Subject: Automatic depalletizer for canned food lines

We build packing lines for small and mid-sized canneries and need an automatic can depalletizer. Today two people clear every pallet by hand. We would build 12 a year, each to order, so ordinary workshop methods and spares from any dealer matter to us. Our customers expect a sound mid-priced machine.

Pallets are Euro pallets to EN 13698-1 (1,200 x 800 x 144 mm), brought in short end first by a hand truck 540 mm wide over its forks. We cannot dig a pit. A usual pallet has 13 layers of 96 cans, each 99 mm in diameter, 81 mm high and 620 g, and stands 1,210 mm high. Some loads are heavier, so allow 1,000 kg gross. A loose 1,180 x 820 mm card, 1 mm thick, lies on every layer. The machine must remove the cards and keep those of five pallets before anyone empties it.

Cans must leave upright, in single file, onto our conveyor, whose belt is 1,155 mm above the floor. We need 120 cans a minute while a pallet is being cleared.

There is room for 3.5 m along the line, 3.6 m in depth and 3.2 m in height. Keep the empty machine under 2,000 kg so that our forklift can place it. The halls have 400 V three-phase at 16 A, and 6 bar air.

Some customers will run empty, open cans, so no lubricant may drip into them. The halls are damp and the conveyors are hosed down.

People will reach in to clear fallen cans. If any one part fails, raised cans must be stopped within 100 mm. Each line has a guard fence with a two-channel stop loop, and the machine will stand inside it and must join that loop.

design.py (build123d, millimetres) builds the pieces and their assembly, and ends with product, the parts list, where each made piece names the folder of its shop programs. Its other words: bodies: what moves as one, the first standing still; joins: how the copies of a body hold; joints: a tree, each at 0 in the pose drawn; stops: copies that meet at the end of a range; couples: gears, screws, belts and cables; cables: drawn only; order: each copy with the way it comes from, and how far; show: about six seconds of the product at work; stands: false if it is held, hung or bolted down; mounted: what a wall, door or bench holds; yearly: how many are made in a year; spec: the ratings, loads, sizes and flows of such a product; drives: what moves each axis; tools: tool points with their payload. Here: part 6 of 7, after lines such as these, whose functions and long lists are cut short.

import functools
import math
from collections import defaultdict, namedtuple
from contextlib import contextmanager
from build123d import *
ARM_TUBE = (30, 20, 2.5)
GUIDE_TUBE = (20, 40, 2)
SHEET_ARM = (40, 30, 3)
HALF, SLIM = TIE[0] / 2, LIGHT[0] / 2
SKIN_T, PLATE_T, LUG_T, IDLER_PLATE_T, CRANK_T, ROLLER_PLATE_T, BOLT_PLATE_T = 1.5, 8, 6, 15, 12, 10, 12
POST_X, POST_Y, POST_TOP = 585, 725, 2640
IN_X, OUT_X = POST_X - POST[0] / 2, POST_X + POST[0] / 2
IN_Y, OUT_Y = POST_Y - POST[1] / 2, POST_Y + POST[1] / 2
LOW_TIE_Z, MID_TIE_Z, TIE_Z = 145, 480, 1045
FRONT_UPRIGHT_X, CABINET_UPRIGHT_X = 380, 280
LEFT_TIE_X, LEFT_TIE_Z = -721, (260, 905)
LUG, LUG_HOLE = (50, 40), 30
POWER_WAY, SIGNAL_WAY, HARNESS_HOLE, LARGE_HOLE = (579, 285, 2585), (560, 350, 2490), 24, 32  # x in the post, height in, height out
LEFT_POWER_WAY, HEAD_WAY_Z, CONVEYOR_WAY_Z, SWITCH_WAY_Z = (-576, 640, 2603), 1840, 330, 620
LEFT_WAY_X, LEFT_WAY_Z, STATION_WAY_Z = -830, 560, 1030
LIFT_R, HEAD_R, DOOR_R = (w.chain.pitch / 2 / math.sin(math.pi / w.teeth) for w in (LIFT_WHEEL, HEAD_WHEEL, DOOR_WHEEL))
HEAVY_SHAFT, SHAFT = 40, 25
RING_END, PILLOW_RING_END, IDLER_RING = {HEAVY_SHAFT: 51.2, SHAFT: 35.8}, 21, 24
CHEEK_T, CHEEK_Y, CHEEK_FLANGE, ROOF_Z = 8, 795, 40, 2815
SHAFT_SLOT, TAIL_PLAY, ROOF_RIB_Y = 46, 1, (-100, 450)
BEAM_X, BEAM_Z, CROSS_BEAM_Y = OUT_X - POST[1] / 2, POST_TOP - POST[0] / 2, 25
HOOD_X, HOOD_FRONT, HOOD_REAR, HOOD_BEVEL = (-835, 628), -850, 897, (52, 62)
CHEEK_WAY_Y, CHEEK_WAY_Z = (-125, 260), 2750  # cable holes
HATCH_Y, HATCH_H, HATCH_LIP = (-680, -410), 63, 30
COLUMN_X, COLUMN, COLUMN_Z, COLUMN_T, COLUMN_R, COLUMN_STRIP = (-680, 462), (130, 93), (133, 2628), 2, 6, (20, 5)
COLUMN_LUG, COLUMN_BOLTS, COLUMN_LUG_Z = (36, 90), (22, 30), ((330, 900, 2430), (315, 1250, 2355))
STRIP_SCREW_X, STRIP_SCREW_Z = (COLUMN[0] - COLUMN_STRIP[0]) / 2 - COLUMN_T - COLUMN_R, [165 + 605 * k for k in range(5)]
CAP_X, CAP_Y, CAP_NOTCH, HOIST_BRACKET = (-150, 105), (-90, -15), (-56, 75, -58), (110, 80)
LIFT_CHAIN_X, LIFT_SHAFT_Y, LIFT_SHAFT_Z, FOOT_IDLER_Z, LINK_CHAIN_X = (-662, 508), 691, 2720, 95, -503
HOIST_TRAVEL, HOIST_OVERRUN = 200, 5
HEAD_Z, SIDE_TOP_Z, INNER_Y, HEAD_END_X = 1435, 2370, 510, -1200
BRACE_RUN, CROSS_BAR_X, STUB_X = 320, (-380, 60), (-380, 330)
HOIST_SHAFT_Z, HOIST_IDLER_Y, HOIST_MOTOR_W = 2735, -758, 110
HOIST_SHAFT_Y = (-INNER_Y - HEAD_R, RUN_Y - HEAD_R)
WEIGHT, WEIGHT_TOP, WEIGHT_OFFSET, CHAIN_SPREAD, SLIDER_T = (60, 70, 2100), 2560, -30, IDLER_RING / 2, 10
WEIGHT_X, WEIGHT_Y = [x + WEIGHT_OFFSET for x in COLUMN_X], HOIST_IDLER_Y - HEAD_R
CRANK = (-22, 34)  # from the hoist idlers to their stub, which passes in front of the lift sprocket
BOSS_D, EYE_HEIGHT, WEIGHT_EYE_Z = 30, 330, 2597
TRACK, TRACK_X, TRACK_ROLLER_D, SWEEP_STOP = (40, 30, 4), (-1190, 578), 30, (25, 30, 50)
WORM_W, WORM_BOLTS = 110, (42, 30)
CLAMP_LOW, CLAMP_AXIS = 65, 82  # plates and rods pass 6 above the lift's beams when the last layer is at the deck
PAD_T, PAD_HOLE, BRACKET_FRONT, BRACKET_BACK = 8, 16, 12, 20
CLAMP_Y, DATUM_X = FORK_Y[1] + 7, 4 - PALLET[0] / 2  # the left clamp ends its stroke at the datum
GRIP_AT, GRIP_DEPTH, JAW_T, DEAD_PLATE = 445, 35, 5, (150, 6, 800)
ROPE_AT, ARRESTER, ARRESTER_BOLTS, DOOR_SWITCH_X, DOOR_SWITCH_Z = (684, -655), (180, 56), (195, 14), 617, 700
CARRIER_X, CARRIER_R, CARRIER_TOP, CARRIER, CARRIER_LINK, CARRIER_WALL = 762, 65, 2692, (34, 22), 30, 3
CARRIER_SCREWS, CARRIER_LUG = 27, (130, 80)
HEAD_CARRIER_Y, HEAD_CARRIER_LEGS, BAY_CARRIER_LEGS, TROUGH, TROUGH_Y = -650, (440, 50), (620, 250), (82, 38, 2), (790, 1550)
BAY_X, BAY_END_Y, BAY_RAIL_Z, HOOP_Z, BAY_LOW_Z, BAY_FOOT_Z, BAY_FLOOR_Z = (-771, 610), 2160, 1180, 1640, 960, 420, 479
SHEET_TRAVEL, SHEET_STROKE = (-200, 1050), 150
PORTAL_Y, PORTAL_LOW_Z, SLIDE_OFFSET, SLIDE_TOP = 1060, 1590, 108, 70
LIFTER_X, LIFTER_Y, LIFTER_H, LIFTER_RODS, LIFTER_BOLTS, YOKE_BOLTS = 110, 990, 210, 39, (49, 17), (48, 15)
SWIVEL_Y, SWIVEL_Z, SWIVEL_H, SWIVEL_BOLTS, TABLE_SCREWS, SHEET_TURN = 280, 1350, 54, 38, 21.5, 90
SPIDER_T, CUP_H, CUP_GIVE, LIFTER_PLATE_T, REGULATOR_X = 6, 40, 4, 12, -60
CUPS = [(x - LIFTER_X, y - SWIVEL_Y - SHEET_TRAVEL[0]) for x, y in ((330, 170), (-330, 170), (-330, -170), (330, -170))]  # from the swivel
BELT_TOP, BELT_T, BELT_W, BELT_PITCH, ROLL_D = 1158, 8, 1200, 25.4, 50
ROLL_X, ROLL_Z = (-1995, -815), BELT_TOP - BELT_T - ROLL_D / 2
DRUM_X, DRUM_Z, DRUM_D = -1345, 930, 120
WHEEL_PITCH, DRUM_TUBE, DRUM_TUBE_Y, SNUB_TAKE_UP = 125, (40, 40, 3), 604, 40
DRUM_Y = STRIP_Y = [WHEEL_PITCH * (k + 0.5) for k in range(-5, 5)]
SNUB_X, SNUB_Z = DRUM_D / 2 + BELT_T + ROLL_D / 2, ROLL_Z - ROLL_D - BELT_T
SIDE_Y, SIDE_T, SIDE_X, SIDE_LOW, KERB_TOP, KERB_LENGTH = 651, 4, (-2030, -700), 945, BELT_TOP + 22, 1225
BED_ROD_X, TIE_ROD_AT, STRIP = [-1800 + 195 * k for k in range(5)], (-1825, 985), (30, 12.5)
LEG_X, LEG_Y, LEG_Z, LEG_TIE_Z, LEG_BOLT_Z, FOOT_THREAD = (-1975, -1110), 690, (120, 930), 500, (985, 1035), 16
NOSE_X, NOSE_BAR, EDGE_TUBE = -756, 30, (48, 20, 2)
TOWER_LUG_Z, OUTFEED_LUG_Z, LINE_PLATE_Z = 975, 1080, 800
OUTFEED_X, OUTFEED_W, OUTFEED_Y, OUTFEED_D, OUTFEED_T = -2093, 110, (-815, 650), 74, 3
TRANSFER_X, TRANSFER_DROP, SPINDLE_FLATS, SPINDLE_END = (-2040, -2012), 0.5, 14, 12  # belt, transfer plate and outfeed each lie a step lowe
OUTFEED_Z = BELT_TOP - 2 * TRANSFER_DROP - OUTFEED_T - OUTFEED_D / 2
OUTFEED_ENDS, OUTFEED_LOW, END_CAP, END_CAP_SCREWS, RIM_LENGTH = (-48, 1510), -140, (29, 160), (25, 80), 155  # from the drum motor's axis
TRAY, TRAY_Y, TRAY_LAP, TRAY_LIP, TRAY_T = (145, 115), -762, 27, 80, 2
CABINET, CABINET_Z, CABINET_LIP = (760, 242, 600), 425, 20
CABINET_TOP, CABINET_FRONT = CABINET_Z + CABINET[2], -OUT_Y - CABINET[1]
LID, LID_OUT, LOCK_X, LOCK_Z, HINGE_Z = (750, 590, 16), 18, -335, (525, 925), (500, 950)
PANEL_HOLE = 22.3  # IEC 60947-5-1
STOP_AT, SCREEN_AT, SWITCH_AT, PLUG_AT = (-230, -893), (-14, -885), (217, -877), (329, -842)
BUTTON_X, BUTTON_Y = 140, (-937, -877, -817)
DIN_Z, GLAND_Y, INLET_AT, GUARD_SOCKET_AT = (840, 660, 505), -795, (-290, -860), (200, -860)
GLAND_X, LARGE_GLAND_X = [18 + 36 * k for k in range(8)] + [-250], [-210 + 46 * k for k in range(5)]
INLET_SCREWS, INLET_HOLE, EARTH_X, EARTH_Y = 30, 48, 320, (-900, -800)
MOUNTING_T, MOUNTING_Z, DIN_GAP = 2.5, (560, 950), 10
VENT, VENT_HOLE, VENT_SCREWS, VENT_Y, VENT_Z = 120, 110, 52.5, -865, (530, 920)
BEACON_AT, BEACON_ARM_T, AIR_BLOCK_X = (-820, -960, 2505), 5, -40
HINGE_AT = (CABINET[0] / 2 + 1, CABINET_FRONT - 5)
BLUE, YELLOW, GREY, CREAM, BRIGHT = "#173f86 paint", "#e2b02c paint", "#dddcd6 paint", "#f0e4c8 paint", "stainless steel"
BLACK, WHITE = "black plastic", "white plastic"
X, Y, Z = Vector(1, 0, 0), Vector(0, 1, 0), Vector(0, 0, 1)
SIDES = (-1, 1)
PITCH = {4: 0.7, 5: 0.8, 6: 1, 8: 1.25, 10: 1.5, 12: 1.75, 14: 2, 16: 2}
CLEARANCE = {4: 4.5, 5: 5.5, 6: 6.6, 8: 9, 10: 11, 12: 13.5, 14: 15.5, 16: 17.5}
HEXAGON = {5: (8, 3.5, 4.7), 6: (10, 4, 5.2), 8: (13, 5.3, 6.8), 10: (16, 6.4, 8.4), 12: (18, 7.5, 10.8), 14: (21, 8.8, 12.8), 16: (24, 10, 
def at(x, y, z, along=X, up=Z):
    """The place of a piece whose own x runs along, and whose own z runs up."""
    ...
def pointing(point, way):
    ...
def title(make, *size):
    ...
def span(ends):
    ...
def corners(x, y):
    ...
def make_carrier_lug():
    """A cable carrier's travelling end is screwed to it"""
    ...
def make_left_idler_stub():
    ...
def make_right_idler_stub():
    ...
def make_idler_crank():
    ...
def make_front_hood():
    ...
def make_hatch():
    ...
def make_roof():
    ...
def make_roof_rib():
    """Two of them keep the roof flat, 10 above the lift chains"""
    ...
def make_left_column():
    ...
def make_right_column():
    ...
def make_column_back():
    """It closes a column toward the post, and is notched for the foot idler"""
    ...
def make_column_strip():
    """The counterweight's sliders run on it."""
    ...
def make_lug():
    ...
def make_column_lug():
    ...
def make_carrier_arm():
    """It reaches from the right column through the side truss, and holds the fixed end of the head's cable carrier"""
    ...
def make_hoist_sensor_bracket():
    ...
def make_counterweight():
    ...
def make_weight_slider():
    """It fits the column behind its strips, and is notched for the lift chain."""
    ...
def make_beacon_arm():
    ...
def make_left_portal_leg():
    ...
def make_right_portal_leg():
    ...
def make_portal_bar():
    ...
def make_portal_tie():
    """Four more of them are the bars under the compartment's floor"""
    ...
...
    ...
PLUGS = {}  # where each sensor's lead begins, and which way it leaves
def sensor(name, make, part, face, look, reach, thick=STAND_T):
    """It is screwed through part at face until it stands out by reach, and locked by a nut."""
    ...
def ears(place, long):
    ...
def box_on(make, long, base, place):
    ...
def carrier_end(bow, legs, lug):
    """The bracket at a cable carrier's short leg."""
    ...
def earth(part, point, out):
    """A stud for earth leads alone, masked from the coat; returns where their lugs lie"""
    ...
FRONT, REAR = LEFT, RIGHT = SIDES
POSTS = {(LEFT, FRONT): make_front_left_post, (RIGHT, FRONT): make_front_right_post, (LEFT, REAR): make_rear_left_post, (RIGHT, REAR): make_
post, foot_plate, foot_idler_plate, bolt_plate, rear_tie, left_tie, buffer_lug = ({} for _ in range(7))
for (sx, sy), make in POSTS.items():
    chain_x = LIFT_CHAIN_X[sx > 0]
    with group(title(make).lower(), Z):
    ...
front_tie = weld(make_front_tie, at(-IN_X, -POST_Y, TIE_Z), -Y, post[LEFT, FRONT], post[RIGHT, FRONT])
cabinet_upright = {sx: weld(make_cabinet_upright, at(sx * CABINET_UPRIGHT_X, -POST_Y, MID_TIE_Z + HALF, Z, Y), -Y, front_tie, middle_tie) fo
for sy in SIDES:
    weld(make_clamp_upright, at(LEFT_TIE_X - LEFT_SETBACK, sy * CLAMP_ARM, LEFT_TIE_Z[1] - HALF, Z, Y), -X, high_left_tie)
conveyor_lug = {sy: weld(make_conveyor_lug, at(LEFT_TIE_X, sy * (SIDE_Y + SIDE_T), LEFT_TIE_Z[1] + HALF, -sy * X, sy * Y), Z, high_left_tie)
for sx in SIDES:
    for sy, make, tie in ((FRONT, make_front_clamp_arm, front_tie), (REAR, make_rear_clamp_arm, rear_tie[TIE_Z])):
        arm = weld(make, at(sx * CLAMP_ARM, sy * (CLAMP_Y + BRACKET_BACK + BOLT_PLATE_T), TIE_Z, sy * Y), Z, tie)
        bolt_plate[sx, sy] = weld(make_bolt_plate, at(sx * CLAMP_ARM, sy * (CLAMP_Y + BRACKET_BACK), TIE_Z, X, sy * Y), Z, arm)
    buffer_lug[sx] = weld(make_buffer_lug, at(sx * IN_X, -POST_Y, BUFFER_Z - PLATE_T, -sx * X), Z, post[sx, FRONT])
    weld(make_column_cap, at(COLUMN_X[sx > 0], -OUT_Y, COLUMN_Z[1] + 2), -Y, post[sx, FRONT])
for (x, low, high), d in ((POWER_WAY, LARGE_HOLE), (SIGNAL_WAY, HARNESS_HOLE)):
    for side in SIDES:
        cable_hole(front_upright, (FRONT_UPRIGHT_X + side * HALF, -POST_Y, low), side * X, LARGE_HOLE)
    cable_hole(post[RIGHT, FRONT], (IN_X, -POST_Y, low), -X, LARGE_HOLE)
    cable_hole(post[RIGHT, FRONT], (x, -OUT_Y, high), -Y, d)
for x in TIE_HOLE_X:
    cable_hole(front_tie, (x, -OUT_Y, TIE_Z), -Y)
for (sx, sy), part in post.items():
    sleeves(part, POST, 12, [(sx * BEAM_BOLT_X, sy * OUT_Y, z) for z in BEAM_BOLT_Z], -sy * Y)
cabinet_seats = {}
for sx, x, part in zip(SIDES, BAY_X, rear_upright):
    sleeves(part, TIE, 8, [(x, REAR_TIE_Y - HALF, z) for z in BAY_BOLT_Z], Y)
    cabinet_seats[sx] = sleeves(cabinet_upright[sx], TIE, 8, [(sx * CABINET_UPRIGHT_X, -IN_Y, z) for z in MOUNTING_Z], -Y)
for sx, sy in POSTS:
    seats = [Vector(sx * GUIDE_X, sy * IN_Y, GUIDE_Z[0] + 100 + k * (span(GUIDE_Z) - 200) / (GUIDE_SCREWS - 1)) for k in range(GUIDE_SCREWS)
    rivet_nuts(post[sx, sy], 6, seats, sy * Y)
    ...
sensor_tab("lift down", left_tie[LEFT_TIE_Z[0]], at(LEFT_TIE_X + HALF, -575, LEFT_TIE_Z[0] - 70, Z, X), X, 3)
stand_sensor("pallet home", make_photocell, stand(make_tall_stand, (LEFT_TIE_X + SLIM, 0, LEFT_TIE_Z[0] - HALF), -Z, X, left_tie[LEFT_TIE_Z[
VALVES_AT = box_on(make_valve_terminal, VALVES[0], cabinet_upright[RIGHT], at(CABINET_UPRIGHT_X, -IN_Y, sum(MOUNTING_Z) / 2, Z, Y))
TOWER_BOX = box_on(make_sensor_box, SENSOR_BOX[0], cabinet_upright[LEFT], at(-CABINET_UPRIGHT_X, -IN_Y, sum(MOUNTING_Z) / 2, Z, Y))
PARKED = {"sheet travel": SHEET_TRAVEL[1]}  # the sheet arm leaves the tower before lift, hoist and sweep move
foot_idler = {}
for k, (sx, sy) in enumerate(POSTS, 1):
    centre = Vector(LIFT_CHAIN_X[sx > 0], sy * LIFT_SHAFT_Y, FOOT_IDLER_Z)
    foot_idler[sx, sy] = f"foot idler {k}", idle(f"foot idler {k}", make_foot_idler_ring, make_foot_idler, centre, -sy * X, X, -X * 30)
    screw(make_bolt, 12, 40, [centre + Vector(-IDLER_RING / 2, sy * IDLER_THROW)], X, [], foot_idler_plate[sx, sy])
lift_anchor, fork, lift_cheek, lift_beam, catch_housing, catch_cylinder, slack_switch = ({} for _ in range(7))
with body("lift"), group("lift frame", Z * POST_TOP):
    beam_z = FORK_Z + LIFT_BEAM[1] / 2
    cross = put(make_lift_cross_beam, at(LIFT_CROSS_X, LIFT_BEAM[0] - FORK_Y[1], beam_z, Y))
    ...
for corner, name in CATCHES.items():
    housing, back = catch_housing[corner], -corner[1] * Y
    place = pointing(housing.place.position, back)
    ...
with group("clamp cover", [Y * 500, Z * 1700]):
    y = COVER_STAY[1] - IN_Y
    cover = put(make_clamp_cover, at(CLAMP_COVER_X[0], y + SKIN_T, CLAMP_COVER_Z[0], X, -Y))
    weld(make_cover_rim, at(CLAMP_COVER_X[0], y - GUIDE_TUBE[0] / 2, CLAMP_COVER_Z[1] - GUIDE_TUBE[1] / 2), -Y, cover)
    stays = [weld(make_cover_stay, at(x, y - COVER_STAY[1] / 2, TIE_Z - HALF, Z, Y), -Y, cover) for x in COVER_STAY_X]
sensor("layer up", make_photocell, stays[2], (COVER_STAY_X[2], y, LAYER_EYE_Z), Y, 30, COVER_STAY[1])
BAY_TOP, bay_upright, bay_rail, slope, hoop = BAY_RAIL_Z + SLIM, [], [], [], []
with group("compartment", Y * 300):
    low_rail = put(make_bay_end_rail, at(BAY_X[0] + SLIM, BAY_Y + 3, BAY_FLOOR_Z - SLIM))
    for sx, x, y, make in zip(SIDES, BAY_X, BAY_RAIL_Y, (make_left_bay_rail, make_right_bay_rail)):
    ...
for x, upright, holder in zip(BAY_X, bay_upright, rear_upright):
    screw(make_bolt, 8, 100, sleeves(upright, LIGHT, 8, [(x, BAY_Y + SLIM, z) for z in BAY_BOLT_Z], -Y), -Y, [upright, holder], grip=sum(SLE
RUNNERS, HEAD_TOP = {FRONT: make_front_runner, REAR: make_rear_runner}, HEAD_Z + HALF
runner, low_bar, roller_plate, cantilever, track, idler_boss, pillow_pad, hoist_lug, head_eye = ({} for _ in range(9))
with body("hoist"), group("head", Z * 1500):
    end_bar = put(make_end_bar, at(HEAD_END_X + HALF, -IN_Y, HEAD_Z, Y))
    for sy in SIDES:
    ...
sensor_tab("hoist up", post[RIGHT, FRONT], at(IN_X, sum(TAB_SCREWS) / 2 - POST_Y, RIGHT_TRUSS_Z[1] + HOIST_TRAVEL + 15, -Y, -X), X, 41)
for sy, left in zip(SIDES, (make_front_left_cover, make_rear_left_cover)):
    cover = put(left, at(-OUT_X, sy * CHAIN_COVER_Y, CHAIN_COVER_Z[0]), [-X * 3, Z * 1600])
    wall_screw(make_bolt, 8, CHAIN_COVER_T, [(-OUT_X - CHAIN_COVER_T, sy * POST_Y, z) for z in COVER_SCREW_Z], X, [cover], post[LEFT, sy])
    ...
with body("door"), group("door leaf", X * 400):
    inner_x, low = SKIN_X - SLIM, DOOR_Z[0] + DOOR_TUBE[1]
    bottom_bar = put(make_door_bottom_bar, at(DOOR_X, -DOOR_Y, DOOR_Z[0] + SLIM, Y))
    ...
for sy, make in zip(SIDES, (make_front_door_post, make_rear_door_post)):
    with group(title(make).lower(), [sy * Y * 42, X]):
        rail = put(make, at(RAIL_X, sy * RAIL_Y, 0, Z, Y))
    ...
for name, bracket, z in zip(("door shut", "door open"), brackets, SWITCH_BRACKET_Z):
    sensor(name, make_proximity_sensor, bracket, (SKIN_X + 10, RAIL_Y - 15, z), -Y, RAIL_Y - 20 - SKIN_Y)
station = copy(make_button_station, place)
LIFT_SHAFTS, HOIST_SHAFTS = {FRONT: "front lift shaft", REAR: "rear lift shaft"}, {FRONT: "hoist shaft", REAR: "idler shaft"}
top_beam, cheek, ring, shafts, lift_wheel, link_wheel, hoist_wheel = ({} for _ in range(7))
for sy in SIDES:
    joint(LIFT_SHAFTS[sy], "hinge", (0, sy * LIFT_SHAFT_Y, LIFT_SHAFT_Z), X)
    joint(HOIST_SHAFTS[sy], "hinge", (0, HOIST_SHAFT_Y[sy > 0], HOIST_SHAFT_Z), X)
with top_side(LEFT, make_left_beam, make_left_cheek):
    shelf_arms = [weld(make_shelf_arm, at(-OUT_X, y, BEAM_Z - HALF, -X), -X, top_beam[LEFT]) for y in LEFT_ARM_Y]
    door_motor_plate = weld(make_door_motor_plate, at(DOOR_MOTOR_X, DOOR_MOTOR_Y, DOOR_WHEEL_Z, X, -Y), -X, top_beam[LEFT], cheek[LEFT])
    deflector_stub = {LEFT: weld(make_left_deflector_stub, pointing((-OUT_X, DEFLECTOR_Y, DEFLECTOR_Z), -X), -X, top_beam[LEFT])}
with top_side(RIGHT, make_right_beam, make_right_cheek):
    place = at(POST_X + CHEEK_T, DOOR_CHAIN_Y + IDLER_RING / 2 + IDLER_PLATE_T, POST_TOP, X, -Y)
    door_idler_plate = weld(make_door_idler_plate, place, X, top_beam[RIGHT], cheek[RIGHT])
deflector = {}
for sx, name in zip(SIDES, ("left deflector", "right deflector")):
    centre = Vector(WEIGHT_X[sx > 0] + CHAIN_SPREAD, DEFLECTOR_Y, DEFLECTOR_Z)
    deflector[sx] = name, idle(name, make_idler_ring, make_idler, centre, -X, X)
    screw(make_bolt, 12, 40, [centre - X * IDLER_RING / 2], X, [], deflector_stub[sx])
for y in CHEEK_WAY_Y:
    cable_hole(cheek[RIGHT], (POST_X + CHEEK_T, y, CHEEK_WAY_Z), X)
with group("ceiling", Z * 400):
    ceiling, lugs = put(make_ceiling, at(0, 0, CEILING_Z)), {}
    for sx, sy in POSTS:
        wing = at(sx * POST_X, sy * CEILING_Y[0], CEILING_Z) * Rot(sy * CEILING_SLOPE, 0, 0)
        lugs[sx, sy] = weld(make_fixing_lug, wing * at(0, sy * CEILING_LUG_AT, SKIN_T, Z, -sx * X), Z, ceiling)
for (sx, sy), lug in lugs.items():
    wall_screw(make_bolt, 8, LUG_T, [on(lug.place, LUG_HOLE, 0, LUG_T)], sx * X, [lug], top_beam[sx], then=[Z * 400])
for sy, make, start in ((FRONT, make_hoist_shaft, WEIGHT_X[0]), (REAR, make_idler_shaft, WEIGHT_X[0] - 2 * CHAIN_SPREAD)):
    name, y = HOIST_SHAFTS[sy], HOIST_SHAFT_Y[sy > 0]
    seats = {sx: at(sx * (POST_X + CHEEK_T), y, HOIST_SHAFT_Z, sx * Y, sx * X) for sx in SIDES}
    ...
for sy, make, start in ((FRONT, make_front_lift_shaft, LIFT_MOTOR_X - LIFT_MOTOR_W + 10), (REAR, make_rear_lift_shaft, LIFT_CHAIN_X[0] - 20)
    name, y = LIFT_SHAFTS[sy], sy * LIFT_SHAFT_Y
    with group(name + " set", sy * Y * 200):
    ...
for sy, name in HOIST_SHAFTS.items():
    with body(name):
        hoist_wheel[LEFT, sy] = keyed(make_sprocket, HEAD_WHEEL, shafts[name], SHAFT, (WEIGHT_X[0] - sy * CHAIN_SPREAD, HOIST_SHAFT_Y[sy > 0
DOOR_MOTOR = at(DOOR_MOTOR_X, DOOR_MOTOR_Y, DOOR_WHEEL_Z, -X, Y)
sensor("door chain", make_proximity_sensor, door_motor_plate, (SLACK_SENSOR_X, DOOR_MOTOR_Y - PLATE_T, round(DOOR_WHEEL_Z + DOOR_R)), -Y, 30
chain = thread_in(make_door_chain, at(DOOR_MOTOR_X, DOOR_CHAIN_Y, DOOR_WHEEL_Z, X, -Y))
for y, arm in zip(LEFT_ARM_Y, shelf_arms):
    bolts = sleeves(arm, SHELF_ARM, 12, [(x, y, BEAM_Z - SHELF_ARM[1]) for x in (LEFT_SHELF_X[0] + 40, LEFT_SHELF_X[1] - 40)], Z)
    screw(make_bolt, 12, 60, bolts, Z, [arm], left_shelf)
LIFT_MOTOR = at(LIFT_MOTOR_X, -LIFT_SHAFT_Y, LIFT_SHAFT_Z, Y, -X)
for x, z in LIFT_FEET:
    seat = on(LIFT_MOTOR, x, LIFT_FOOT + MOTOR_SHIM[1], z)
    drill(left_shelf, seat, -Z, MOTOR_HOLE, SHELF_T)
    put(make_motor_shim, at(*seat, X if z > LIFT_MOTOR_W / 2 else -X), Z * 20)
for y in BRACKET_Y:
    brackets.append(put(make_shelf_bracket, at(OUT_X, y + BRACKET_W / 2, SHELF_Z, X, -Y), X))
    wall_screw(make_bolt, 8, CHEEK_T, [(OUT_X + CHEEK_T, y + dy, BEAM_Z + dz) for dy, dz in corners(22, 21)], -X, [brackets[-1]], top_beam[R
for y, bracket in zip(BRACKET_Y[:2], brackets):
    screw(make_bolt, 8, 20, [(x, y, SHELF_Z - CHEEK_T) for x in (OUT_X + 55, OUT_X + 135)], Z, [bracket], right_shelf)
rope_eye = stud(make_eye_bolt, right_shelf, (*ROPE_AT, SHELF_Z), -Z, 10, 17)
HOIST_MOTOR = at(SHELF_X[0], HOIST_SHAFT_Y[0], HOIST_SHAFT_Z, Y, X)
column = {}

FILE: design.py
for sx, side_name, make, make_stub in ((LEFT, "left", make_left_column, make_left_idler_stub), (RIGHT, "right", make_right_column, make_right_idler_stub)):
    x, weight_x, name = COLUMN_X[sx > 0], WEIGHT_X[sx > 0], side_name + " weight"
    joint(name, "slide", (weight_x, WEIGHT_Y, WEIGHT_TOP), -Z, (0, HOIST_TRAVEL + 2 * HOIST_OVERRUN))  # it goes as far as the head
    with group(side_name + " column", -Y * 200):
        column[sx] = put(make, at(x, -OUT_Y, COLUMN_Z[0]))
        for side in SIDES:
            face = Vector(x + side * STRIP_SCREW_X, -OUT_Y - COLUMN[1])
            strip = put(make_column_strip, at(face.X, face.Y + COLUMN_T + COLUMN_STRIP[1] / 2, COLUMN_Z[0], Z, Y), Y)
            for z in STRIP_SCREW_Z:
                drill(column[sx], face + Z * z, Y, CLEARANCE[5], COLUMN_T)
            screw(make_button_screw, 4, 6, [face + Z * z for z in STRIP_SCREW_Z], Y, [], strip)
        back = weld(make_column_back, at(x, -OUT_Y, COLUMN_Z[0], X, -Y), Y, column[sx])
        lugs = [weld(make_lug if sx == LEFT else make_column_lug, at(x + COLUMN[0] / 2, -OUT_Y, z, X, -Y), X, column[sx]) for z in COLUMN_LUG_Z[sx > 0]]
        if sx == LEFT:
            beacon_arm = weld(make_beacon_arm, at(*BEACON_AT) * Pos(0, 0, -BEACON_ARM_T), -X, column[sx])
            hoist_bracket = weld(make_hoist_sensor_bracket, at(x + COLUMN[0] / 2, -OUT_Y - 20, SIDE_TOP_Z - 35, -Y), X, column[sx])
        else:
            carrier_arm = weld(make_carrier_arm, at(*on(HEAD_CARRIER, CARRIER_END_OUT, CARRIER_LINK / 2 - HEAD_CARRIER_LEGS[1], OUT_Y + HEAD_CARRIER_Y), Y, X), Y, back)
        with body(name), group(name + " set", Z * span(COLUMN_Z)):
            weight = put(make_counterweight, at(weight_x, WEIGHT_Y, WEIGHT_TOP - WEIGHT[2], Z, Y))
            slider = put(make_weight_slider, at(x, -OUT_Y, WEIGHT_TOP - WEIGHT[2], X, -Z), -Z)
            screw(make_sunk_screw, 5, 20, [(weight_x, WEIGHT_Y + side * 22, WEIGHT_TOP - WEIGHT[2] - SLIDER_T) for side in SIDES], Z, [slider], weight)
            slider = put(make_weight_slider, at(x, -OUT_Y, WEIGHT_TOP + SLIDER_T, X, -Z))
            eyes = {sy: chain_eye(make_chain_eye, weight, slider, (weight_x - sy * CHAIN_SPREAD, WEIGHT_Y, WEIGHT_EYE_Z), WEIGHT_TOP + SLIDER_T) for sy in SIDES}
    for lug in lugs:
        spots = [(LUG_HOLE, 0)] if sx == LEFT else [(COLUMN_BOLTS[0], side * COLUMN_BOLTS[1]) for side in SIDES]
        screw(make_button_screw, 8, 16, [on(lug.place, *spot, LUG_T) for spot in spots], Y, [lug], post[sx, FRONT])
    crank_at = at(weight_x + IDLER_RING, HOIST_IDLER_Y, HOIST_SHAFT_Z, Y, X)
    with group(side_name + " hoist idlers", -Y):
        crank = put(make_idler_crank, crank_at)
        stub = weld(make_stub, crank_at * Pos(*CRANK, CRANK_T), X, crank)
        names = {FRONT: side_name + " front hoist idler", REAR: side_name + " rear hoist idler"}
        wheels = {sy: idle(names[sy], make_idler_ring, make_idler, (weight_x - sy * CHAIN_SPREAD, HOIST_IDLER_Y, HOIST_SHAFT_Z), -X, X) for sy in SIDES}
        screw(make_bolt, 12, 60, [on(crank_at, 0, 0, -2 * IDLER_RING)], X, [], crank)
    screw(make_bolt, 14, 40, [(sx * (POST_X + CHEEK_T / 2) + CHEEK_T / 2, *tuple(stub.place.position)[1:])], -X, [cheek[sx]], stub)
    chains = {sy: thread_in(make, at(weight_x - sy * CHAIN_SPREAD, HOIST_SHAFT_Y[sy > 0], HOIST_SHAFT_Z, Y, X))
              for sy, make in zip(SIDES, (make_front_hoist_chain, make_rear_hoist_chain))}
    chained(*deflector[sx], "hoist", head_eye[sx, FRONT], chains[FRONT], ratio=-math.degrees(1 / HEAD_R))
    chained(HOIST_SHAFTS[FRONT], hoist_wheel[sx, FRONT], *deflector[sx], chains[FRONT], crossed=True)
    chained(HOIST_SHAFTS[REAR], hoist_wheel[sx, REAR], "hoist", head_eye[sx, REAR], chains[REAR], ratio=math.degrees(1 / HEAD_R))
    for sy in SIDES:
        chained(names[sy], wheels[sy], HOIST_SHAFTS[sy], hoist_wheel[sx, sy], chains[sy])
        chained(name, eyes[sy], names[sy], wheels[sy], chains[sy], ratio=math.radians(HEAD_R))
for sx, sy in POSTS:
    chain = thread_in(make_lift_chain, at(LIFT_CHAIN_X[sx > 0], sy * LIFT_SHAFT_Y, LIFT_SHAFT_Z, Y, X))
    chained(LIFT_SHAFTS[sy], lift_wheel[sx, sy], "lift", lift_anchor[sx, sy], chain, ratio=math.degrees(1 / LIFT_R))
    chained(*foot_idler[sx, sy], LIFT_SHAFTS[sy], lift_wheel[sx, sy], chain)
chain = thread_in(make_link_chain, at(LINK_CHAIN_X, -LIFT_SHAFT_Y, LIFT_SHAFT_Z, Y, X))
chained(LIFT_SHAFTS[REAR], link_wheel[REAR], LIFT_SHAFTS[FRONT], link_wheel[FRONT], chain)

# ---------------------------------------------------------------- covers

sensor("hoist down", make_proximity_sensor, hoist_bracket, on(hoist_bracket.place, 0, HOIST_BRACKET[0] - 20, 17), Y, 22)
carrier_end(HEAD_CARRIER, HEAD_CARRIER_LEGS, carrier_arm)
panel_device(make_beacon, beacon_arm, at(*BEACON_AT), BEACON_ARM_T, make_panel_nut, PANEL_HOLE, make_beacon_stem, make_beacon_lens)
hood = put(make_front_hood, at(HOOD_X[0], HOOD_FRONT, ROOF_Z, Y, X), Z * 200)
with group("roof", Z * 200):
    roof = put(make_roof, at(HOOD_X[0], HOOD_REAR, ROOF_Z, Y, X))
    for y in ROOF_RIB_Y:
        weld(make_roof_rib, at(HOOD_X[0], y, ROOF_Z + SKIN_T + ARM_TUBE[1] / 2), Z, roof)
hatch = put(make_hatch, at(HOOD_X[0], HATCH_Y[0], ROOF_Z + SKIN_T, Y, X))
for sx in SIDES:
    for y, sheets in ((HALF - CHEEK_Y, [hood]), (HATCH_Y[0] - 17, [hatch, hood]), (HATCH_Y[1] + 17, [hatch, roof]), (200, [roof]), (CHEEK_Y - HALF, [roof])):
        screw(make_button_screw, 6, 16, [(sx * (BEAM_X + 5), y, ROOF_Z + SKIN_T * len(sheets))], -Z, sheets, cheek[sx])

# ---------------------------------------------------------------- sheet carrier

with body("sheet travel"):
    axle_z, top = BAY_TOP + TRACK_ROLLER_D / 2, HOOP_Z + SLIM
    with group("portal", [Z * 3, Y * 950, Z * 600]):
        foot = put(make_portal_foot, at(*on(SLIDE_AT, 0, 0, SLIDE_TOP)))
        left_leg = weld(make_left_portal_leg, at(BAY_X[0], PORTAL_Y, BAY_TOP + SLIDE_TOP + BOLT_PLATE_T, Z, -Y), Z, foot)
        portal_bar = weld(make_portal_bar, at(BAY_X[0], PORTAL_Y, HOOP_Z, X, -Y), Z, left_leg)
        right_leg = weld(make_right_portal_leg, at(BAY_X[1], PORTAL_Y, BAY_TOP + 36, Z, Y), X, portal_bar)
        weld(make_portal_tie, at(BAY_X[0] + SLIM, PORTAL_Y, PORTAL_LOW_Z), Y, left_leg, right_leg)
        lug = weld(make_carrier_lug, at(*on(BAY_CARRIER, CARRIER_END_OUT, CARRIER_LUG[0] - BAY_CARRIER_LEGS[1], 0), Y), -X, left_leg)
        part = weld(make_portal_cheek, at(BAY_X[1] + SLIM, PORTAL_Y, axle_z, Y, X), X, right_leg)
        LIFTER_AT, SWIVEL_AT = at(LIFTER_X, LIFTER_Y, top), at(LIFTER_X, SWIVEL_Y, SWIVEL_Z)
        joint("sheet lift", "slide", LIFTER_AT.position, -Z, (0, SHEET_STROKE), after=PARKED)
        lifter_plate = weld(make_lifter_plate, LIFTER_AT, Z, portal_bar)
        stud(make_track_roller, part, part.place.position, -X, 10, ROLLER_PLATE_T)
        carrier_end(BAY_CARRIER, BAY_CARRIER_LEGS, lug)
        with group("lifter", -Z):
            lifter = unit(make_lifter_cylinder, make_lifter_yoke, LIFTER_AT, -Z, "sheet lift")
            with body("sheet lift"):
                with group("sheet arm", -Z):
                    arm = put(make_sheet_arm, at(LIFTER_X, LIFTER_Y + SLIM, SWIVEL_Z - SHEET_ARM[1] / 2, -Y))
                    drop = weld(make_arm_drop, at(LIFTER_X, LIFTER_Y, SWIVEL_Z, Z, Y), Z, arm)
                    arm_plate = weld(make_arm_plate, LIFTER_AT * Pos(0, 0, -LIFTER_H - PLATE_T), Z, drop)
                    swivel_plate = weld(make_swivel_plate, SWIVEL_AT, Z, arm)
                screw(make_bolt, 8, 20, [on(arm_plate.place, x, y, 0) for x, y in corners(*YOKE_BOLTS)], Z, [arm_plate])
                # The interlayer is longer than the gap between the rear posts, and is turned endways to pass it
                swivel = unit(make_swivel, make_swivel_table, SWIVEL_AT, -Z, joint("sheet turn", "hinge", SWIVEL_AT.position, -Z, (0, SHEET_TURN)))
                screw(make_locking_bolt, 10, 25, [on(SWIVEL_AT, side * SWIVEL_BOLTS, 0, LUG_T) for side in SIDES], -Z, [swivel_plate])
            with body("sheet turn"):
                spider = put(make_spider, SWIVEL_AT * Pos(0, 0, -SWIVEL_H - SPIDER_T), -Z)
                screw(make_button_screw, 6, 16, [on(spider.place, x, y, 0) for x, y in TABLE_HOLES], Z, [spider])
                for x, y in CUPS:
                    drill(spider, on(spider.place, x, y, 0), Z, 9.73, 8, 0.907)  # G1/8
                    put(make_suction_cup, spider.place * Pos(x, y, 0), -Z)
                outward = Vector(CUPS[2]).normalized()
                EJECTOR_AT = put(make_ejector, spider.place * at(*(outward * 150 + Z * SPIDER_T), outward)).place
                screw(make_button_screw, 5, 12, ears(EJECTOR_AT, EJECTOR[0]), -Z, [], spider)
        screw(make_bolt, 8, 25, [on(LIFTER_AT, x, y, LIFTER_PLATE_T) for x, y in corners(*LIFTER_BOLTS)], -Z, [lifter_plate])
        # The cups go down at 1 bar, 80 N, and may land anywhere in the stroke; the vacuum switch ends it
        REGULATOR_AT = box_on(make_regulator, REGULATOR[0], portal_bar, at(REGULATOR_X, PORTAL_Y - SLIM, HOOP_Z, X, -Y))
    screw(make_bolt, 8, 25, [on(SLIDE_AT, x, y, SLIDE_TOP + BOLT_PLATE_T) for x, y in corners(40, 20)], -Z, [foot])
drive("sheet lift", lifter, 360, 483, 200)
drive("sheet turn", swivel, 1.8, 2.2, 45)
for end in (0, SHEET_STROKE):
    stop("sheet lift", end, *lifter)

# ---------------------------------------------------------------- conveyors

SIDE_OUT = SIDE_Y + SIDE_T
# The belt runs at 175 mm/s only to take a layer on its empty table. It then creeps at 45 mm/s, 3.6 cans a second, to an outfeed that takes 4.
joint("belt", "hinge", (DRUM_X, 0, DRUM_Z), -Y)

with group("conveyor", -X * 400):
    conveyor_side, rings = {}, []

    def side_plate(sy):
        with group(f"conveyor side {len(conveyor_side) + 1}", sy * Y * 200):
            conveyor_side[sy] = put(make_conveyor_side, at(DRUM_X, sy * SIDE_Y + SIDE_T * (sy == REAR), DRUM_Z, X, -Y))
            weld(make_edge_tube, at(SIDE_X[0], sy * (SIDE_Y - EDGE_TUBE[0] / 2), KERB_TOP - EDGE_TUBE[1] / 2), Z, conveyor_side[sy])
            rings.append(flange_bearing(at(DRUM_X, sy * SIDE_Y, DRUM_Z, X, -sy * Y), conveyor_side[sy], SIDE_T, "belt"))

    side_plate(FRONT)
    with body("belt"), group("conveyor shaft set", Y * 200):
        shaft = put(make_conveyor_shaft, at(DRUM_X, 10 - SIDE_OUT - WORM_W, DRUM_Z, Y))
        square = put(make_sprocket_tube, at(DRUM_X, -DRUM_TUBE_Y, DRUM_Z, Y), Y * 2 * SIDE_Y)
        for sy in SIDES:
            weld(make_tube_cap, at(DRUM_X, sy * DRUM_TUBE_Y, DRUM_Z, X, sy * Y), sy * Y * 200, shaft, square)
    BELT_MOTOR = at(DRUM_X, -SIDE_OUT, DRUM_Z, -X, -Y)
    drive("belt", gearmotor(make_belt_motor, make_belt_motor_output, shaft, SHAFT, BELT_MOTOR, WORM_W, "belt"), 70, 120, 168)
    screw(make_button_screw, 8, 16, [on(BELT_MOTOR, x, y, -SIDE_T) for x, y in corners(*WORM_BOLTS)], -Y, [conveyor_side[FRONT]], then=[Y * 50, X * 400])
    with body("belt"):
        for y in DRUM_Y:
            belt_wheel = put(make_belt_sprocket, at(DRUM_X, y, DRUM_Z, Z, Y), Y * (SIDE_Y + 20 - y))
            screw(make_set_screw, 6, 12, [on(belt_wheel.place, DRUM_TUBE[1] / 2 + 12, 0, BELT_WHEEL.length / 2)], -Z, [])
    cross_members = [(put(make_bed_rod, at(x, -SIDE_Y, ROLL_Z, Y), Y), x, ROLL_Z) for x in BED_ROD_X]
    nose_z = BELT_TOP - SIDE_T - NOSE_BAR / 2
    cross_members.append((put(make_nose_bar, at(NOSE_X, -SIDE_Y, nose_z, Y), Y), NOSE_X, nose_z))
    cross_members.append((put(make_bed_rod, at(TIE_ROD_AT[0], -SIDE_Y, TIE_ROD_AT[1], Y), Y), *TIE_ROD_AT))
    rollers = {}
    for name, x, z in (("end roller", ROLL_X[0], ROLL_Z), ("nose roller", ROLL_X[1], ROLL_Z), ("left snub", DRUM_X - SNUB_X, SNUB_Z), ("right snub", DRUM_X + SNUB_X, SNUB_Z)):
        axle, rollers[name] = unit(make_roller_spindle, make_roller, at(x, 0, z, X, Y), Y, joint(name, "hinge", (x, 0, z), -Y))
        cross_members.append((axle, x, z))
    side_plate(REAR)
    for part in rings:
        grub(part, SHAFT, RING_END[SHAFT], "belt")
    for part, x, z in cross_members:
        for sy in SIDES:
            screw(make_bolt, 8, 20, [(x, sy * SIDE_OUT, z)], -sy * Y, [] if x == DRUM_X + SNUB_X else [conveyor_side[sy]], part)
    for y in STRIP_Y:
        strip = put(make_wear_strip, at(ROLL_X[0] + 40, y, BELT_TOP - BELT_T - STRIP[1] / 2))
        for part, x, z in cross_members[0:len(BED_ROD_X):len(BED_ROD_X) - 1]:
            screw(make_sunk_screw, 5, 20, [(x, y, BELT_TOP - BELT_T)], -Z, [strip], part)
    belt = thread_in(make_belt, at(DRUM_X, 0, DRUM_Z, X, -Y))
    for name, shell in rollers.items():
        chained(name, shell, "belt", belt_wheel, belt, crossed="snub" in name)
    bridge = put(make_bridge_plate, at(NOSE_X, 0, BELT_TOP - SIDE_T))
    screw(make_sunk_screw, 5, 20, [(NOSE_X, y, BELT_TOP) for y in STRIP_Y[::3]], -Z, [bridge], cross_members[len(BED_ROD_X)][0])

    legs, lugs, nut_plates = {}, {}, []
    with group("trestle", -Z * 300):
        for x in LEG_X:
            for sy in SIDES:
                legs[x, sy] = put(make_leg, at(x, sy * LEG_Y, LEG_Z[0], Z, sy * X))
                weld(make_leg_cap, at(x, sy * LEG_Y, LEG_Z[1], X, (sy * Y + Z).normalized()), Z, legs[x, sy])
                nut_plates.append(weld(make_leg_nut_plate, at(x, sy * LEG_Y, LEG_Z[0], X, -Z), -Z, legs[x, sy]))
                lugs[x, sy] = weld(make_leg_lug, at(x, sy * SIDE_OUT, LEG_Z[1] - 35, -sy * X, sy * Y), Z, legs[x, sy])
            weld(make_leg_cross_tie, at(x, HALF - LEG_Y, LEG_TIE_Z, Y, (X + Z).normalized()), Z, legs[x, FRONT], legs[x, REAR])
        for sy in SIDES:
            weld(make_leg_tie, at(LEG_X[0] + HALF, sy * LEG_Y, LEG_TIE_Z, X, (Y + Z).normalized()), Z, *[legs[x, sy] for x in LEG_X])
        weld(make_line_plate, at(LEG_X[0], -LEG_Y - HALF, LINE_PLATE_Z, X, -Y), -Y, legs[LEG_X[0], FRONT])
        for part in nut_plates:
            drill(part, part.place.position, -Z, 16, FOOT_THREAD + 2, PITCH[16])
            list_thread(part, 16, part.place.position, on(part.place, 0, 0, FOOT_THREAD))
            with group(f"foot {nut_plates.index(part) + 1}", -Z):
                foot = put(make_levelling_foot, at(*tuple(part.place.position)[:2], 0))
                put(fastener(make_nut, 16), pointing(on(foot.place, 0, 0, LEG_Z[0] - FOOT_THREAD), -Z))
    for (x, sy), lug in lugs.items():
        screw(make_locking_bolt, 10, 25, [(x, sy * (LEG_Y - HALF), z) for z in LEG_BOLT_Z], -sy * Y, [lug, conveyor_side[sy]], grip=LEG_Y - HALF - SIDE_Y)

    with group("outfeed conveyor", -X):
        inner_x, outer_x = OUTFEED_X + OUTFEED_W / 2, OUTFEED_X - OUTFEED_W / 2
        bed = put(make_outfeed_bed, at(OUTFEED_X, OUTFEED_Y[0] + 50, OUTFEED_Z + OUTFEED_D / 2 - 10, Y))
        inner = weld(make_outfeed_inner_side, at(inner_x, OUTFEED_Y[0], OUTFEED_Z, Y, X), X, bed)
        outer = weld(make_outfeed_outer_side, at(outer_x - OUTFEED_T, OUTFEED_Y[0], OUTFEED_Z, Y, X), -X, bed)
        lugs = [weld(make_lug, at(inner_x + OUTFEED_T, sy * SIDE_OUT, OUTFEED_LUG_Z, X, sy * Y), X, inner) for sy in SIDES]
        weld(make_transfer_plate, at(TRANSFER_X[0], 0, BELT_TOP - TRANSFER_DROP - OUTFEED_T), Z, inner)
        end_y, low = OUTFEED_Y[0] + OUTFEED_ENDS[0], OUTFEED_Z + OUTFEED_LOW
        faces = {LEFT: (outer, outer_x - OUTFEED_T), RIGHT: (inner, inner_x + OUTFEED_T)}
        weld(make_drip_tray, at(OUTFEED_X, TRAY_Y + TRAY[0] / 2, low, X, -Y), -Z * 40, inner)
        for sx, (part, x) in faces.items():
            weld(make_outfeed_rim, at(x + sx * GUIDE_TUBE[0] / 2, end_y, KERB_TOP - GUIDE_TUBE[1] / 2, Y), sx * X, part)
        drums = []
        for name, y, makes in zip(("outfeed", "tail drum"), OUTFEED_Y, ((make_drum_motor_spindle, make_drum_motor), (make_tail_drum_spindle, make_tail_drum))):
            centre = Vector(OUTFEED_X, y, OUTFEED_Z)
            drums.append(unit(*makes, pointing(centre, X), -Y if name == "outfeed" else Z, joint(name, "hinge", centre, X)))
            screw(make_button_screw, 8, 16, [(outer_x - OUTFEED_T, y, OUTFEED_Z)], X, [outer] if name == "outfeed" else [])
        screw(make_button_screw, 8, 16, [(inner_x + OUTFEED_T, OUTFEED_Y[1], OUTFEED_Z)], -X, [])
        drive("outfeed", drums[0], 3, 6, 600)
        chained("tail drum", drums[1][1], "outfeed", drums[0][1], thread_in(make_outfeed_belt, at(OUTFEED_X, sum(OUTFEED_Y) / 2, OUTFEED_Z, Y, X)))
        cap = put(make_outfeed_cap, at(OUTFEED_X, end_y - 2 * TRAY_T, low), -Y)
        for sx, (part, x) in faces.items():
            spots = [(x + sx * TRAY_T, end_y + END_CAP[0] / 2, low + z) for z in END_CAP_SCREWS]
            for spot in spots:
                drill(cap, spot, -sx * X, CLEARANCE[5], TRAY_T)
            screw(make_button_screw, 4, 6, spots, -sx * X, [], part)
        sensor("belt full", make_photocell, outer, (outer_x, -350, BELT_TOP + 11), X, -0.5)
        sensor("outfeed full", make_photocell, inner, (inner_x, -LEG_Y, BELT_TOP + 11), -X, -0.5)  # it stops the belt while the line backs up
    for sy, lug in zip(SIDES, lugs):
        screw(make_bolt, 8, 20, [on(lug.place, LUG_HOLE, 0, LUG_T)], -sy * Y, [lug, conveyor_side[sy]], grip=LUG_T + SIDE_T)
for sy in SIDES:
    screw(make_locking_bolt, 10, 25, [(LEFT_TIE_X, sy * SIDE_Y, TOWER_LUG_Z)], sy * Y, [conveyor_side[sy], conveyor_lug[sy]], grip=PLATE_T + SIDE_T,
          then=[-X * 250, -Z * 200], nuts_then=[-X * 250])

# ---------------------------------------------------------------- cabinet and field devices

PLATE_Y = -OUT_Y - SKIN_T - HEXAGON[8][2] - MOUNTING_T  # the face of the mounting plate, which stands on four nuts
DIN_ROWS = ((make_breaker, make_contactor, make_contactor, make_safety_relay, make_safety_relay, make_power_supply, make_fuses, make_plc),
            (make_lift_inverter, make_inverter, make_inverter, make_inverter, make_inverter, make_brake_relays, make_brake_resistor), (make_terminals,))
with group("cabinet", -Y * 300):
    floor = put(make_cabinet_floor, at(0, -OUT_Y, CABINET_Z))
    shell = weld(make_cabinet_shell, at(0, -OUT_Y, CABINET_Z + SKIN_T), Z, floor)
    lid = weld(make_cabinet_top, at(0, -OUT_Y, CABINET_TOP - SKIN_T), Z, shell)
    for z, part in ((CABINET_Z + SKIN_T + CABINET_LIP / 2, floor), (CABINET_TOP - SKIN_T - CABINET_LIP / 2, lid)):
        weld(make_cabinet_sill, at(0, CABINET_FRONT, z, X, Y), -Y, part)
    for z in HINGE_Z:
        weld(make_hinge_pin, at(*HINGE_AT, z, Vector(-1, 2, 0).normalized()), -Y, shell)
    for z, make in zip(VENT_Z, (make_filter_fan, make_outlet_filter)):
        place = put(make, at(-CABINET[0] / 2, VENT_Y, z, Y, -X), -X).place
        drill(shell, place.position, X, VENT_HOLE, SKIN_T)
        screw(make_button_screw, 5, 12, [on(place, u, v, -SKIN_T) for u, v in corners(VENT_SCREWS, VENT_SCREWS)], -X, [shell], then=[X * 100, -Y * 300])
    for x in GLAND_X:
        panel_device(make_gland, floor, at(x, GLAND_Y, CABINET_Z, X, -Z), SKIN_T, make_gland_nut, 20.5)
    for x in LARGE_GLAND_X:
        panel_device(make_large_gland, floor, at(x, GLAND_Y, CABINET_Z, X, -Z), SKIN_T, make_large_gland_nut, 25.5)
    panel_device(make_guard_socket, floor, at(*GUARD_SOCKET_AT, CABINET_Z, X, -Z), SKIN_T, make_gland_nut, 20.5)
    inlet = put(make_mains_inlet, at(*INLET_AT, CABINET_Z, X, -Z), -Z)
    drill(floor, inlet.place.position, Z, INLET_HOLE, SKIN_T)
    screw(make_button_screw, 5, 16, [on(inlet.place, u, v, 6) for u, v in corners(INLET_SCREWS, INLET_SCREWS)], Z, [floor], grip=6 + SKIN_T, nuts_then=[Z * 60, -Y * 300])
    CABINET_EARTH, OUTER_EARTH = earth(floor, (EARTH_X, EARTH_Y[0], CABINET_Z + SKIN_T), Z), earth(floor, (EARTH_X, EARTH_Y[1], CABINET_Z), -Z)
    put(make_stop_disc, at(*STOP_AT, CABINET_TOP))
    panel_device(make_stop_button, lid, at(*STOP_AT, CABINET_TOP + 1), SKIN_T + 1)
    for y, make in zip(BUTTON_Y, (make_reset_button, make_start_button, make_halt_button)):
        put(make_legend_holder, at(BUTTON_X, y, CABINET_TOP))
        panel_device(make, lid, at(BUTTON_X, y, CABINET_TOP + 1), SKIN_T + 1)
    panel_device(make_main_switch, lid, at(*SWITCH_AT, CABINET_TOP), SKIN_T)
    panel_device(make_blanking_plug, lid, at(*PLUG_AT, CABINET_TOP), SKIN_T)
    panel, glass = unit(make_touch_panel, make_touch_screen, at(*SCREEN_AT, CABINET_TOP), Z, "frame", 4)
    join("glue", panel, glass)  # bonded by its maker
    join("snap", panel, lid)
studs = {sx: [Vector(sx * CABINET_UPRIGHT_X, PLATE_Y, z) for z in MOUNTING_Z] for sx in SIDES}
din_units = defaultdict(list)
with group("mounting plate", -Y * 300):
    mounting = put(make_mounting_plate, at(0, PLATE_Y, CABINET_Z + CABINET[2] / 2, X, Y))
    for z, row in zip(DIN_Z, DIN_ROWS):
        din_rail = put(make_din_rail, at(0, PLATE_Y, z, X, -Y), -Y)
        screw(make_button_screw, 4, 6, [on(din_rail.place, side * 240, 0, 1) for side in SIDES], Y, [], mounting)
        widths = [DIN_UNITS[title(make)][0] + DIN_GAP for make in row]
        for k, make in enumerate(row):
            place = din_rail.place * Pos(sum(widths[:k]) + (widths[k] - sum(widths)) / 2, 0, 0)
            din_units[title(make)].append(join("snap", put(make, place, -Y), din_rail).place)
    screw(make_bolt, 8, 70, studs[LEFT] + studs[RIGHT], Y, [mounting, shell], grip=MOUNTING_T)
for sx, points in studs.items():
    for point, seat in zip(points, cabinet_seats[sx]):
        drill(cabinet_upright[sx], point, Y, CLEARANCE[8], 70)
        put(fastener(make_nut, 8), pointing(seat, Y), [Y * 40, -sx * X * 200, Z * 800, -Y * 400])

LOCKS = dict(zip(("lower lock", "upper lock"), LOCK_Z))
joint("cabinet door", "hinge", (*HINGE_AT, HINGE_Z[0]), Z, (0, 205), lifts_off=True, holds_by="hand")
with body("cabinet door"):
    with group("cabinet door leaf", [Z * 16, -Y * 100]):
        leaf = put(make_cabinet_door, at(0, CABINET_FRONT - LID_OUT, CABINET_Z + CABINET[2] / 2, X, Y))
        for z in HINGE_Z:
            weld(make_hinge_socket, at(*HINGE_AT, z, -X), X, leaf)
        DOOR_EARTH = earth(leaf, (EARTH_X, CABINET_FRONT - LID_OUT + SKIN_T, HINGE_Z[0] + 60), Y)
        join("glue", put(make_door_gasket, leaf.place * Pos(0, 0, SKIN_T), Y), leaf)
        for name, z in LOCKS.items():
            place = at(LOCK_X, CABINET_FRONT - LID_OUT, z, X, -Y)
            drill(leaf, place.position, Y, PANEL_HOLE, SKIN_T)
            pair = unit(make_lock, make_lock_spindle, place, -Y, name)
            joint(name, "hinge", place.position, Y, (0, 90), holds_by=[part.name for part in pair])
            put(make_panel_nut, pointing(on(place, 0, 0, -SKIN_T), Y), Y * 25)
            with body(name):
                put(make_lock_tongue, place * Pos(0, 0, -22.6), Y * 25)
                screw(make_button_screw, 5, 12, [on(place, 0, 0, -22.6)], -Y, [])

box_on(make_air_block, 36, front_tie, at(AIR_BLOCK_X, -POST_Y, TIE_Z + HALF))


# ---------------------------------------------------------------- cables and hoses

CABLES = []  # their ties and clips are left out
MOTOR_CABLE, BELT_CABLE = (13, "black rubber"), (10, "black rubber")  # screened 4 x 1.5 mm2, with and without the brake's and the encoder's pairs
CONTROL_CABLE, SENSOR_LEAD, HOSE, WIRE, ROPE = (6, "grey plastic"), (4, "black rubber"), (4, WHITE), (4, "dark blue plastic"), (4, BRIGHT)


def lead(kind, *route):
    """A line with rounded corners. The route holds points, bodies' names, and moves such as {"z": 900}, which change one coordinate."""
    (d, finish), carrier, points, through = kind, "frame", [], []
    for item in route:
        if isinstance(item, str):
            carrier = item
        elif isinstance(item, dict):
            for axis, value in item.items():
                points.append((carrier, Vector(*[value if name == axis else v for name, v in zip("xyz", points[-1][1])])))
        else:
            points.append((carrier, Vector(item)))
    runs = [(first, a, second, b) for (first, a), (second, b) in zip(points, points[1:]) if (b - a).length > 0.1]
    for k, (first, a, second, b) in enumerate(runs):
        way, bends = (b - a).normalized(), (k > 0, k < len(runs) - 1)
        radius = min(4 * d, (b - a).length / max(sum(bends), 1) - 0.1)
        through += [[first, xyz(a + way * radius * bends[0]), xyz(way)], [second, xyz(b - way * radius * bends[1]), xyz(way)]]
    CABLES.append({"d": d, "finish": finish, "through": through})


def strand(points, k, rows, pitch):
    """The k-th line of a square bundle that runs along the axes."""
    offset = Vector(*[(n % rows - (rows - 1) / 2) * pitch for n in (k, k // rows, k + k // rows)])
    return [Vector(point) + offset for point in points]


def port(place, size, k, out=30):
    """A box's port, and a point in front of it."""
    long, _, high, ports = size
    return [on(place, (k + 0.5) * long / ports - long / 2, 0, high + 8 + z) for z in (0, out)]


def paired(points, side):
    """One of two motor cables that run side by side along the axes."""
    return [Vector(point) + Vector(1, 1, 1) * side * 4.8 for point in points]


def bow(carrier, lane):
    """The way round a cable carrier, from its short leg to its long one."""
    return [on(carrier, *(Vector(CARRIER_R / math.cos(math.radians(15)), 0, lane).rotate(Axis.Z, angle))) for angle in range(15, 180, 30)]


def gland(x, z):
    return [Vector(x, GLAND_Y, height) for height in (DIN_Z[2] - DIN_UNITS["Terminals"][1] / 2, z)]


def into_post(way):
    """Through the front upright into the foot of the front right post."""
    return [(300, -POST_Y, way[1]), (way[0], -POST_Y, way[1])]


def from_cabinet(x, points):
    """Down from a gland, and aslant to the first point."""
    return [*gland(x, points[0].Z), *points]


def valve(k):
    return port(VALVES_AT, VALVES, k)

# Motor cables: the lift's and the door's climb the front left post, the hoist's and the sweep's the front right one
x, low, high = LEFT_POWER_WAY
ends = ([dict(y=110, x=-945, z=on(DOOR_MOTOR, 0, 5, 0).Z)], [dict(y=-230, x=-945, z=2700), dict(y=on(LIFT_MOTOR, 380, 0, 0).Y)])
for side, gland_x, end in zip(SIDES, LARGE_GLAND_X[1:], ends):
    lead(MOTOR_CABLE, *from_cabinet(gland_x, [Vector(-350 - 8 * side, 10 * side - 610, CONVEYOR_WAY_Z - 40)]), dict(z=low - 1, y=6.6 * side - POST_Y, x=x), dict(z=high, x=8 * side - 735), *end)
end = on(HOIST_MOTOR, *HOIST_GLAND)
lead(MOTOR_CABLE, *from_cabinet(LARGE_GLAND_X[3], paired(into_post(POWER_WAY), 1)), dict(z=POWER_WAY[2] + 3, y=HOOD_FRONT + 28), dict(z=2680, x=370, y=-350),
     (370, -210, CHEEK_WAY_Z), dict(y=CHEEK_WAY_Y[0], x=end.X), end)
way = bow(HEAD_CARRIER, 5)
lead(MOTOR_CABLE, *from_cabinet(LARGE_GLAND_X[4], paired(into_post(POWER_WAY), -1)), dict(z=HEAD_WAY_Z + 3, x=490), (way[0].X, way[0].Y, HEAD_WAY_Z + 45), "hoist", *way,
     dict(z=1497, y=-465), (230, -465, HEAD_TOP + 7), dict(x=CROSS_BAR_X[1], y=INNER_Y - 23), dict(x=-1000), (-1090, INNER_Y - 23, 1500), dict(x=-1175, y=900), dict(x=on(SWEEP_MOTOR, 100, 0, 0).X))
CONVEYOR_WAY = [strand([(-420, -POST_Y, CONVEYOR_WAY_Z), (-870, -POST_Y, CONVEYOR_WAY_Z), (-870, -620, CONVEYOR_WAY_Z), (-870, -620, 1012)], k, 2, 10) for k in range(3)]
lead(BELT_CABLE, *from_cabinet(LARGE_GLAND_X[0], CONVEYOR_WAY[0]), dict(x=-1660, z=880, y=-797), dict(x=on(BELT_MOTOR, 190, 0, 0).X))
lead(CONTROL_CABLE, *from_cabinet(GLAND_X[0], CONVEYOR_WAY[1]), dict(x=-2006, z=915, y=OUTFEED_Y[0]), dict(z=OUTFEED_Z, x=OUTFEED_X + OUTFEED_W / 2 - 20))

# Fieldbus, the valves' switched supply, beacon, door buttons and door switch
for x, place, size, lane in ((GLAND_X[1], TOWER_BOX, SENSOR_BOX, 0), (GLAND_X[2], VALVES_AT, VALVES, -10), (GLAND_X[3], VALVES_AT, VALVES, 10)):
    end = on(place, -size[0] / 2, lane, 18 + lane)
    lead(CONTROL_CABLE, *gland(x, 372), dict(y=end.Y, x=end.X), end)
x, low, high = SIGNAL_WAY
SIGNAL = [strand([*into_post(SIGNAL_WAY), (x, -POST_Y, high), (x, -800, high), (610, HOOD_FRONT + 14, 2610), (610, HOOD_FRONT + 14, 2658)], k, 3, 6.2) for k in range(7)]
way = bow(HEAD_CARRIER, -8)
lead(CONTROL_CABLE, *from_cabinet(GLAND_X[4], SIGNAL[0][:2]), dict(z=HEAD_WAY_Z, x=500), (way[0].X + 12, way[0].Y, HEAD_WAY_Z + 20), (way[0].X, way[0].Y, HEAD_WAY_Z + 70), "hoist", *way,
     dict(z=1530, y=-INNER_Y, x=port(HEAD_BOX, SENSOR_BOX, 15)[0].X), port(HEAD_BOX, SENSOR_BOX, 15)[0])
lead(CONTROL_CABLE, *from_cabinet(GLAND_X[5], SIGNAL[1]), dict(x=-743, y=6 - OUT_Y, z=BEACON_AT[2] - 9), dict(x=-783), Vector(BEACON_AT) - Z * 40, dict(z=BEACON_AT[2] - 14))
end = on(station.place, *STATION_GLAND)
lead(CONTROL_CABLE, *from_cabinet(GLAND_X[6], SIGNAL[2][:2]), dict(z=STATION_WAY_Z, y=end.Y), dict(z=975, x=end.X), end)
lead(CONTROL_CABLE, *from_cabinet(GLAND_X[7], [Vector(300, 7 - POST_Y, POWER_WAY[1] - 7)]), dict(x=DOOR_SWITCH_X, z=SWITCH_WAY_Z, y=-660), dict(z=DOOR_SWITCH_Z - 15, y=DOOR_SWITCH[2] - IN_Y))
lead(ROPE, on(rope_eye.place, 0, 0, EYE_BOLT[0] + 1), "door", arrester.place.position)

# Sensors on the head
for k, (name, way) in enumerate((("head clear", [dict(z=1526)]), ("blade passing", [dict(x=-110, z=1520)]),
                                 ("sweep end", [dict(z=1526, y=-477)]), ("sweep home", [dict(x=577, z=1550, y=-570)]),
                                 ("dead plate clear", [dict(y=-471, z=1532)]), ("sheet gone", [dict(x=574, z=1420, y=-465), dict(z=1538)]))):
    socket_at = port(HEAD_BOX, SENSOR_BOX, k)[0]
    lead(SENSOR_LEAD, "hoist", *PLUGS[name], *way, dict(x=socket_at.X, y=socket_at.Y), socket_at)

# Sensors and hoses that pass through the front left post
LEFT_WAY = [strand([(-400, -590, LEFT_WAY_Z), (-400, -POST_Y, LEFT_WAY_Z), (LEFT_WAY_X, -POST_Y, LEFT_WAY_Z)], k, 5, 4.2) for k in range(22)]
OUTER_SENSORS = (("lift down", []), ("lift up", [dict(y=-POST_Y, z=960)]), ("door shut", [dict(x=640, y=900, z=60)]), ("door open", [dict(x=646, y=906, z=66)]),
                 ("compartment full", [dict(x=360, y=2190, z=1150)]), ("belt full", [dict(z=972, y=-608, x=-1950), dict(z=1024)]), ("pallet home", []),
                 ("portal parked", [dict(x=BAY_X[0], y=2190, z=1140)]), ("outfeed full", [dict(z=930, y=-614), dict(z=1030)]))
for k, (name, way) in enumerate(OUTER_SENSORS):
    way_back = LEFT_WAY[k][::-1]
    socket_at, before = port(TOWER_BOX, SENSOR_BOX, k)
    lead(SENSOR_LEAD, *PLUGS[name], *way, dict(x=way_back[0].X, z=way_back[0].Z), *way_back, dict(z=before.Z, x=before.X), socket_at)
INNER_SENSORS = (("hoist down", [dict(z=2270, x=-548, y=-757), dict(z=780, x=-450)]), ("layer up", [dict(z=1100, x=350, y=5 - IN_Y), dict(z=975)]),
                 ("hoist up", [dict(z=2200, y=SIGNAL[6][1].Y, x=IN_X - HALF), dict(z=HEAD_WAY_Z + 6, x=SIGNAL[6][1].X), *SIGNAL[6][1::-1]]),
                 ("door chain", [dict(x=-642, z=2615, y=-150), dict(z=2645, y=-POST_Y), dict(z=LEFT_POWER_WAY[2] + 10, x=-556), dict(z=LEFT_POWER_WAY[1] + 10, x=-450), dict(z=720)]))
for k, (name, way) in enumerate(INNER_SENSORS, len(OUTER_SENSORS)):
    socket_at, before = port(TOWER_BOX, SENSOR_BOX, k)
    lead(SENSOR_LEAD, *PLUGS[name], *way, dict(y=before.Y, x=before.X), before, socket_at)

GRIP_PORTS, GRIP_BACK, CYLINDER_SIDE, CYLINDER_Z = (1117, 1146), CLAMP_Y + GRIP_DEPTH + 18, 23.5, TIE_Z + CLAMP_AXIS
HOSE_SLACK_Z = 1030  # the grippers' hoses hang in loops, which the clamps' stroke draws out


def cylinder_port(k, stroke):
    """The depth of a clamp cylinder's front or rear port."""
    return BRACKET_BACK + 12 + k * (stroke + 20)


RUNS = []
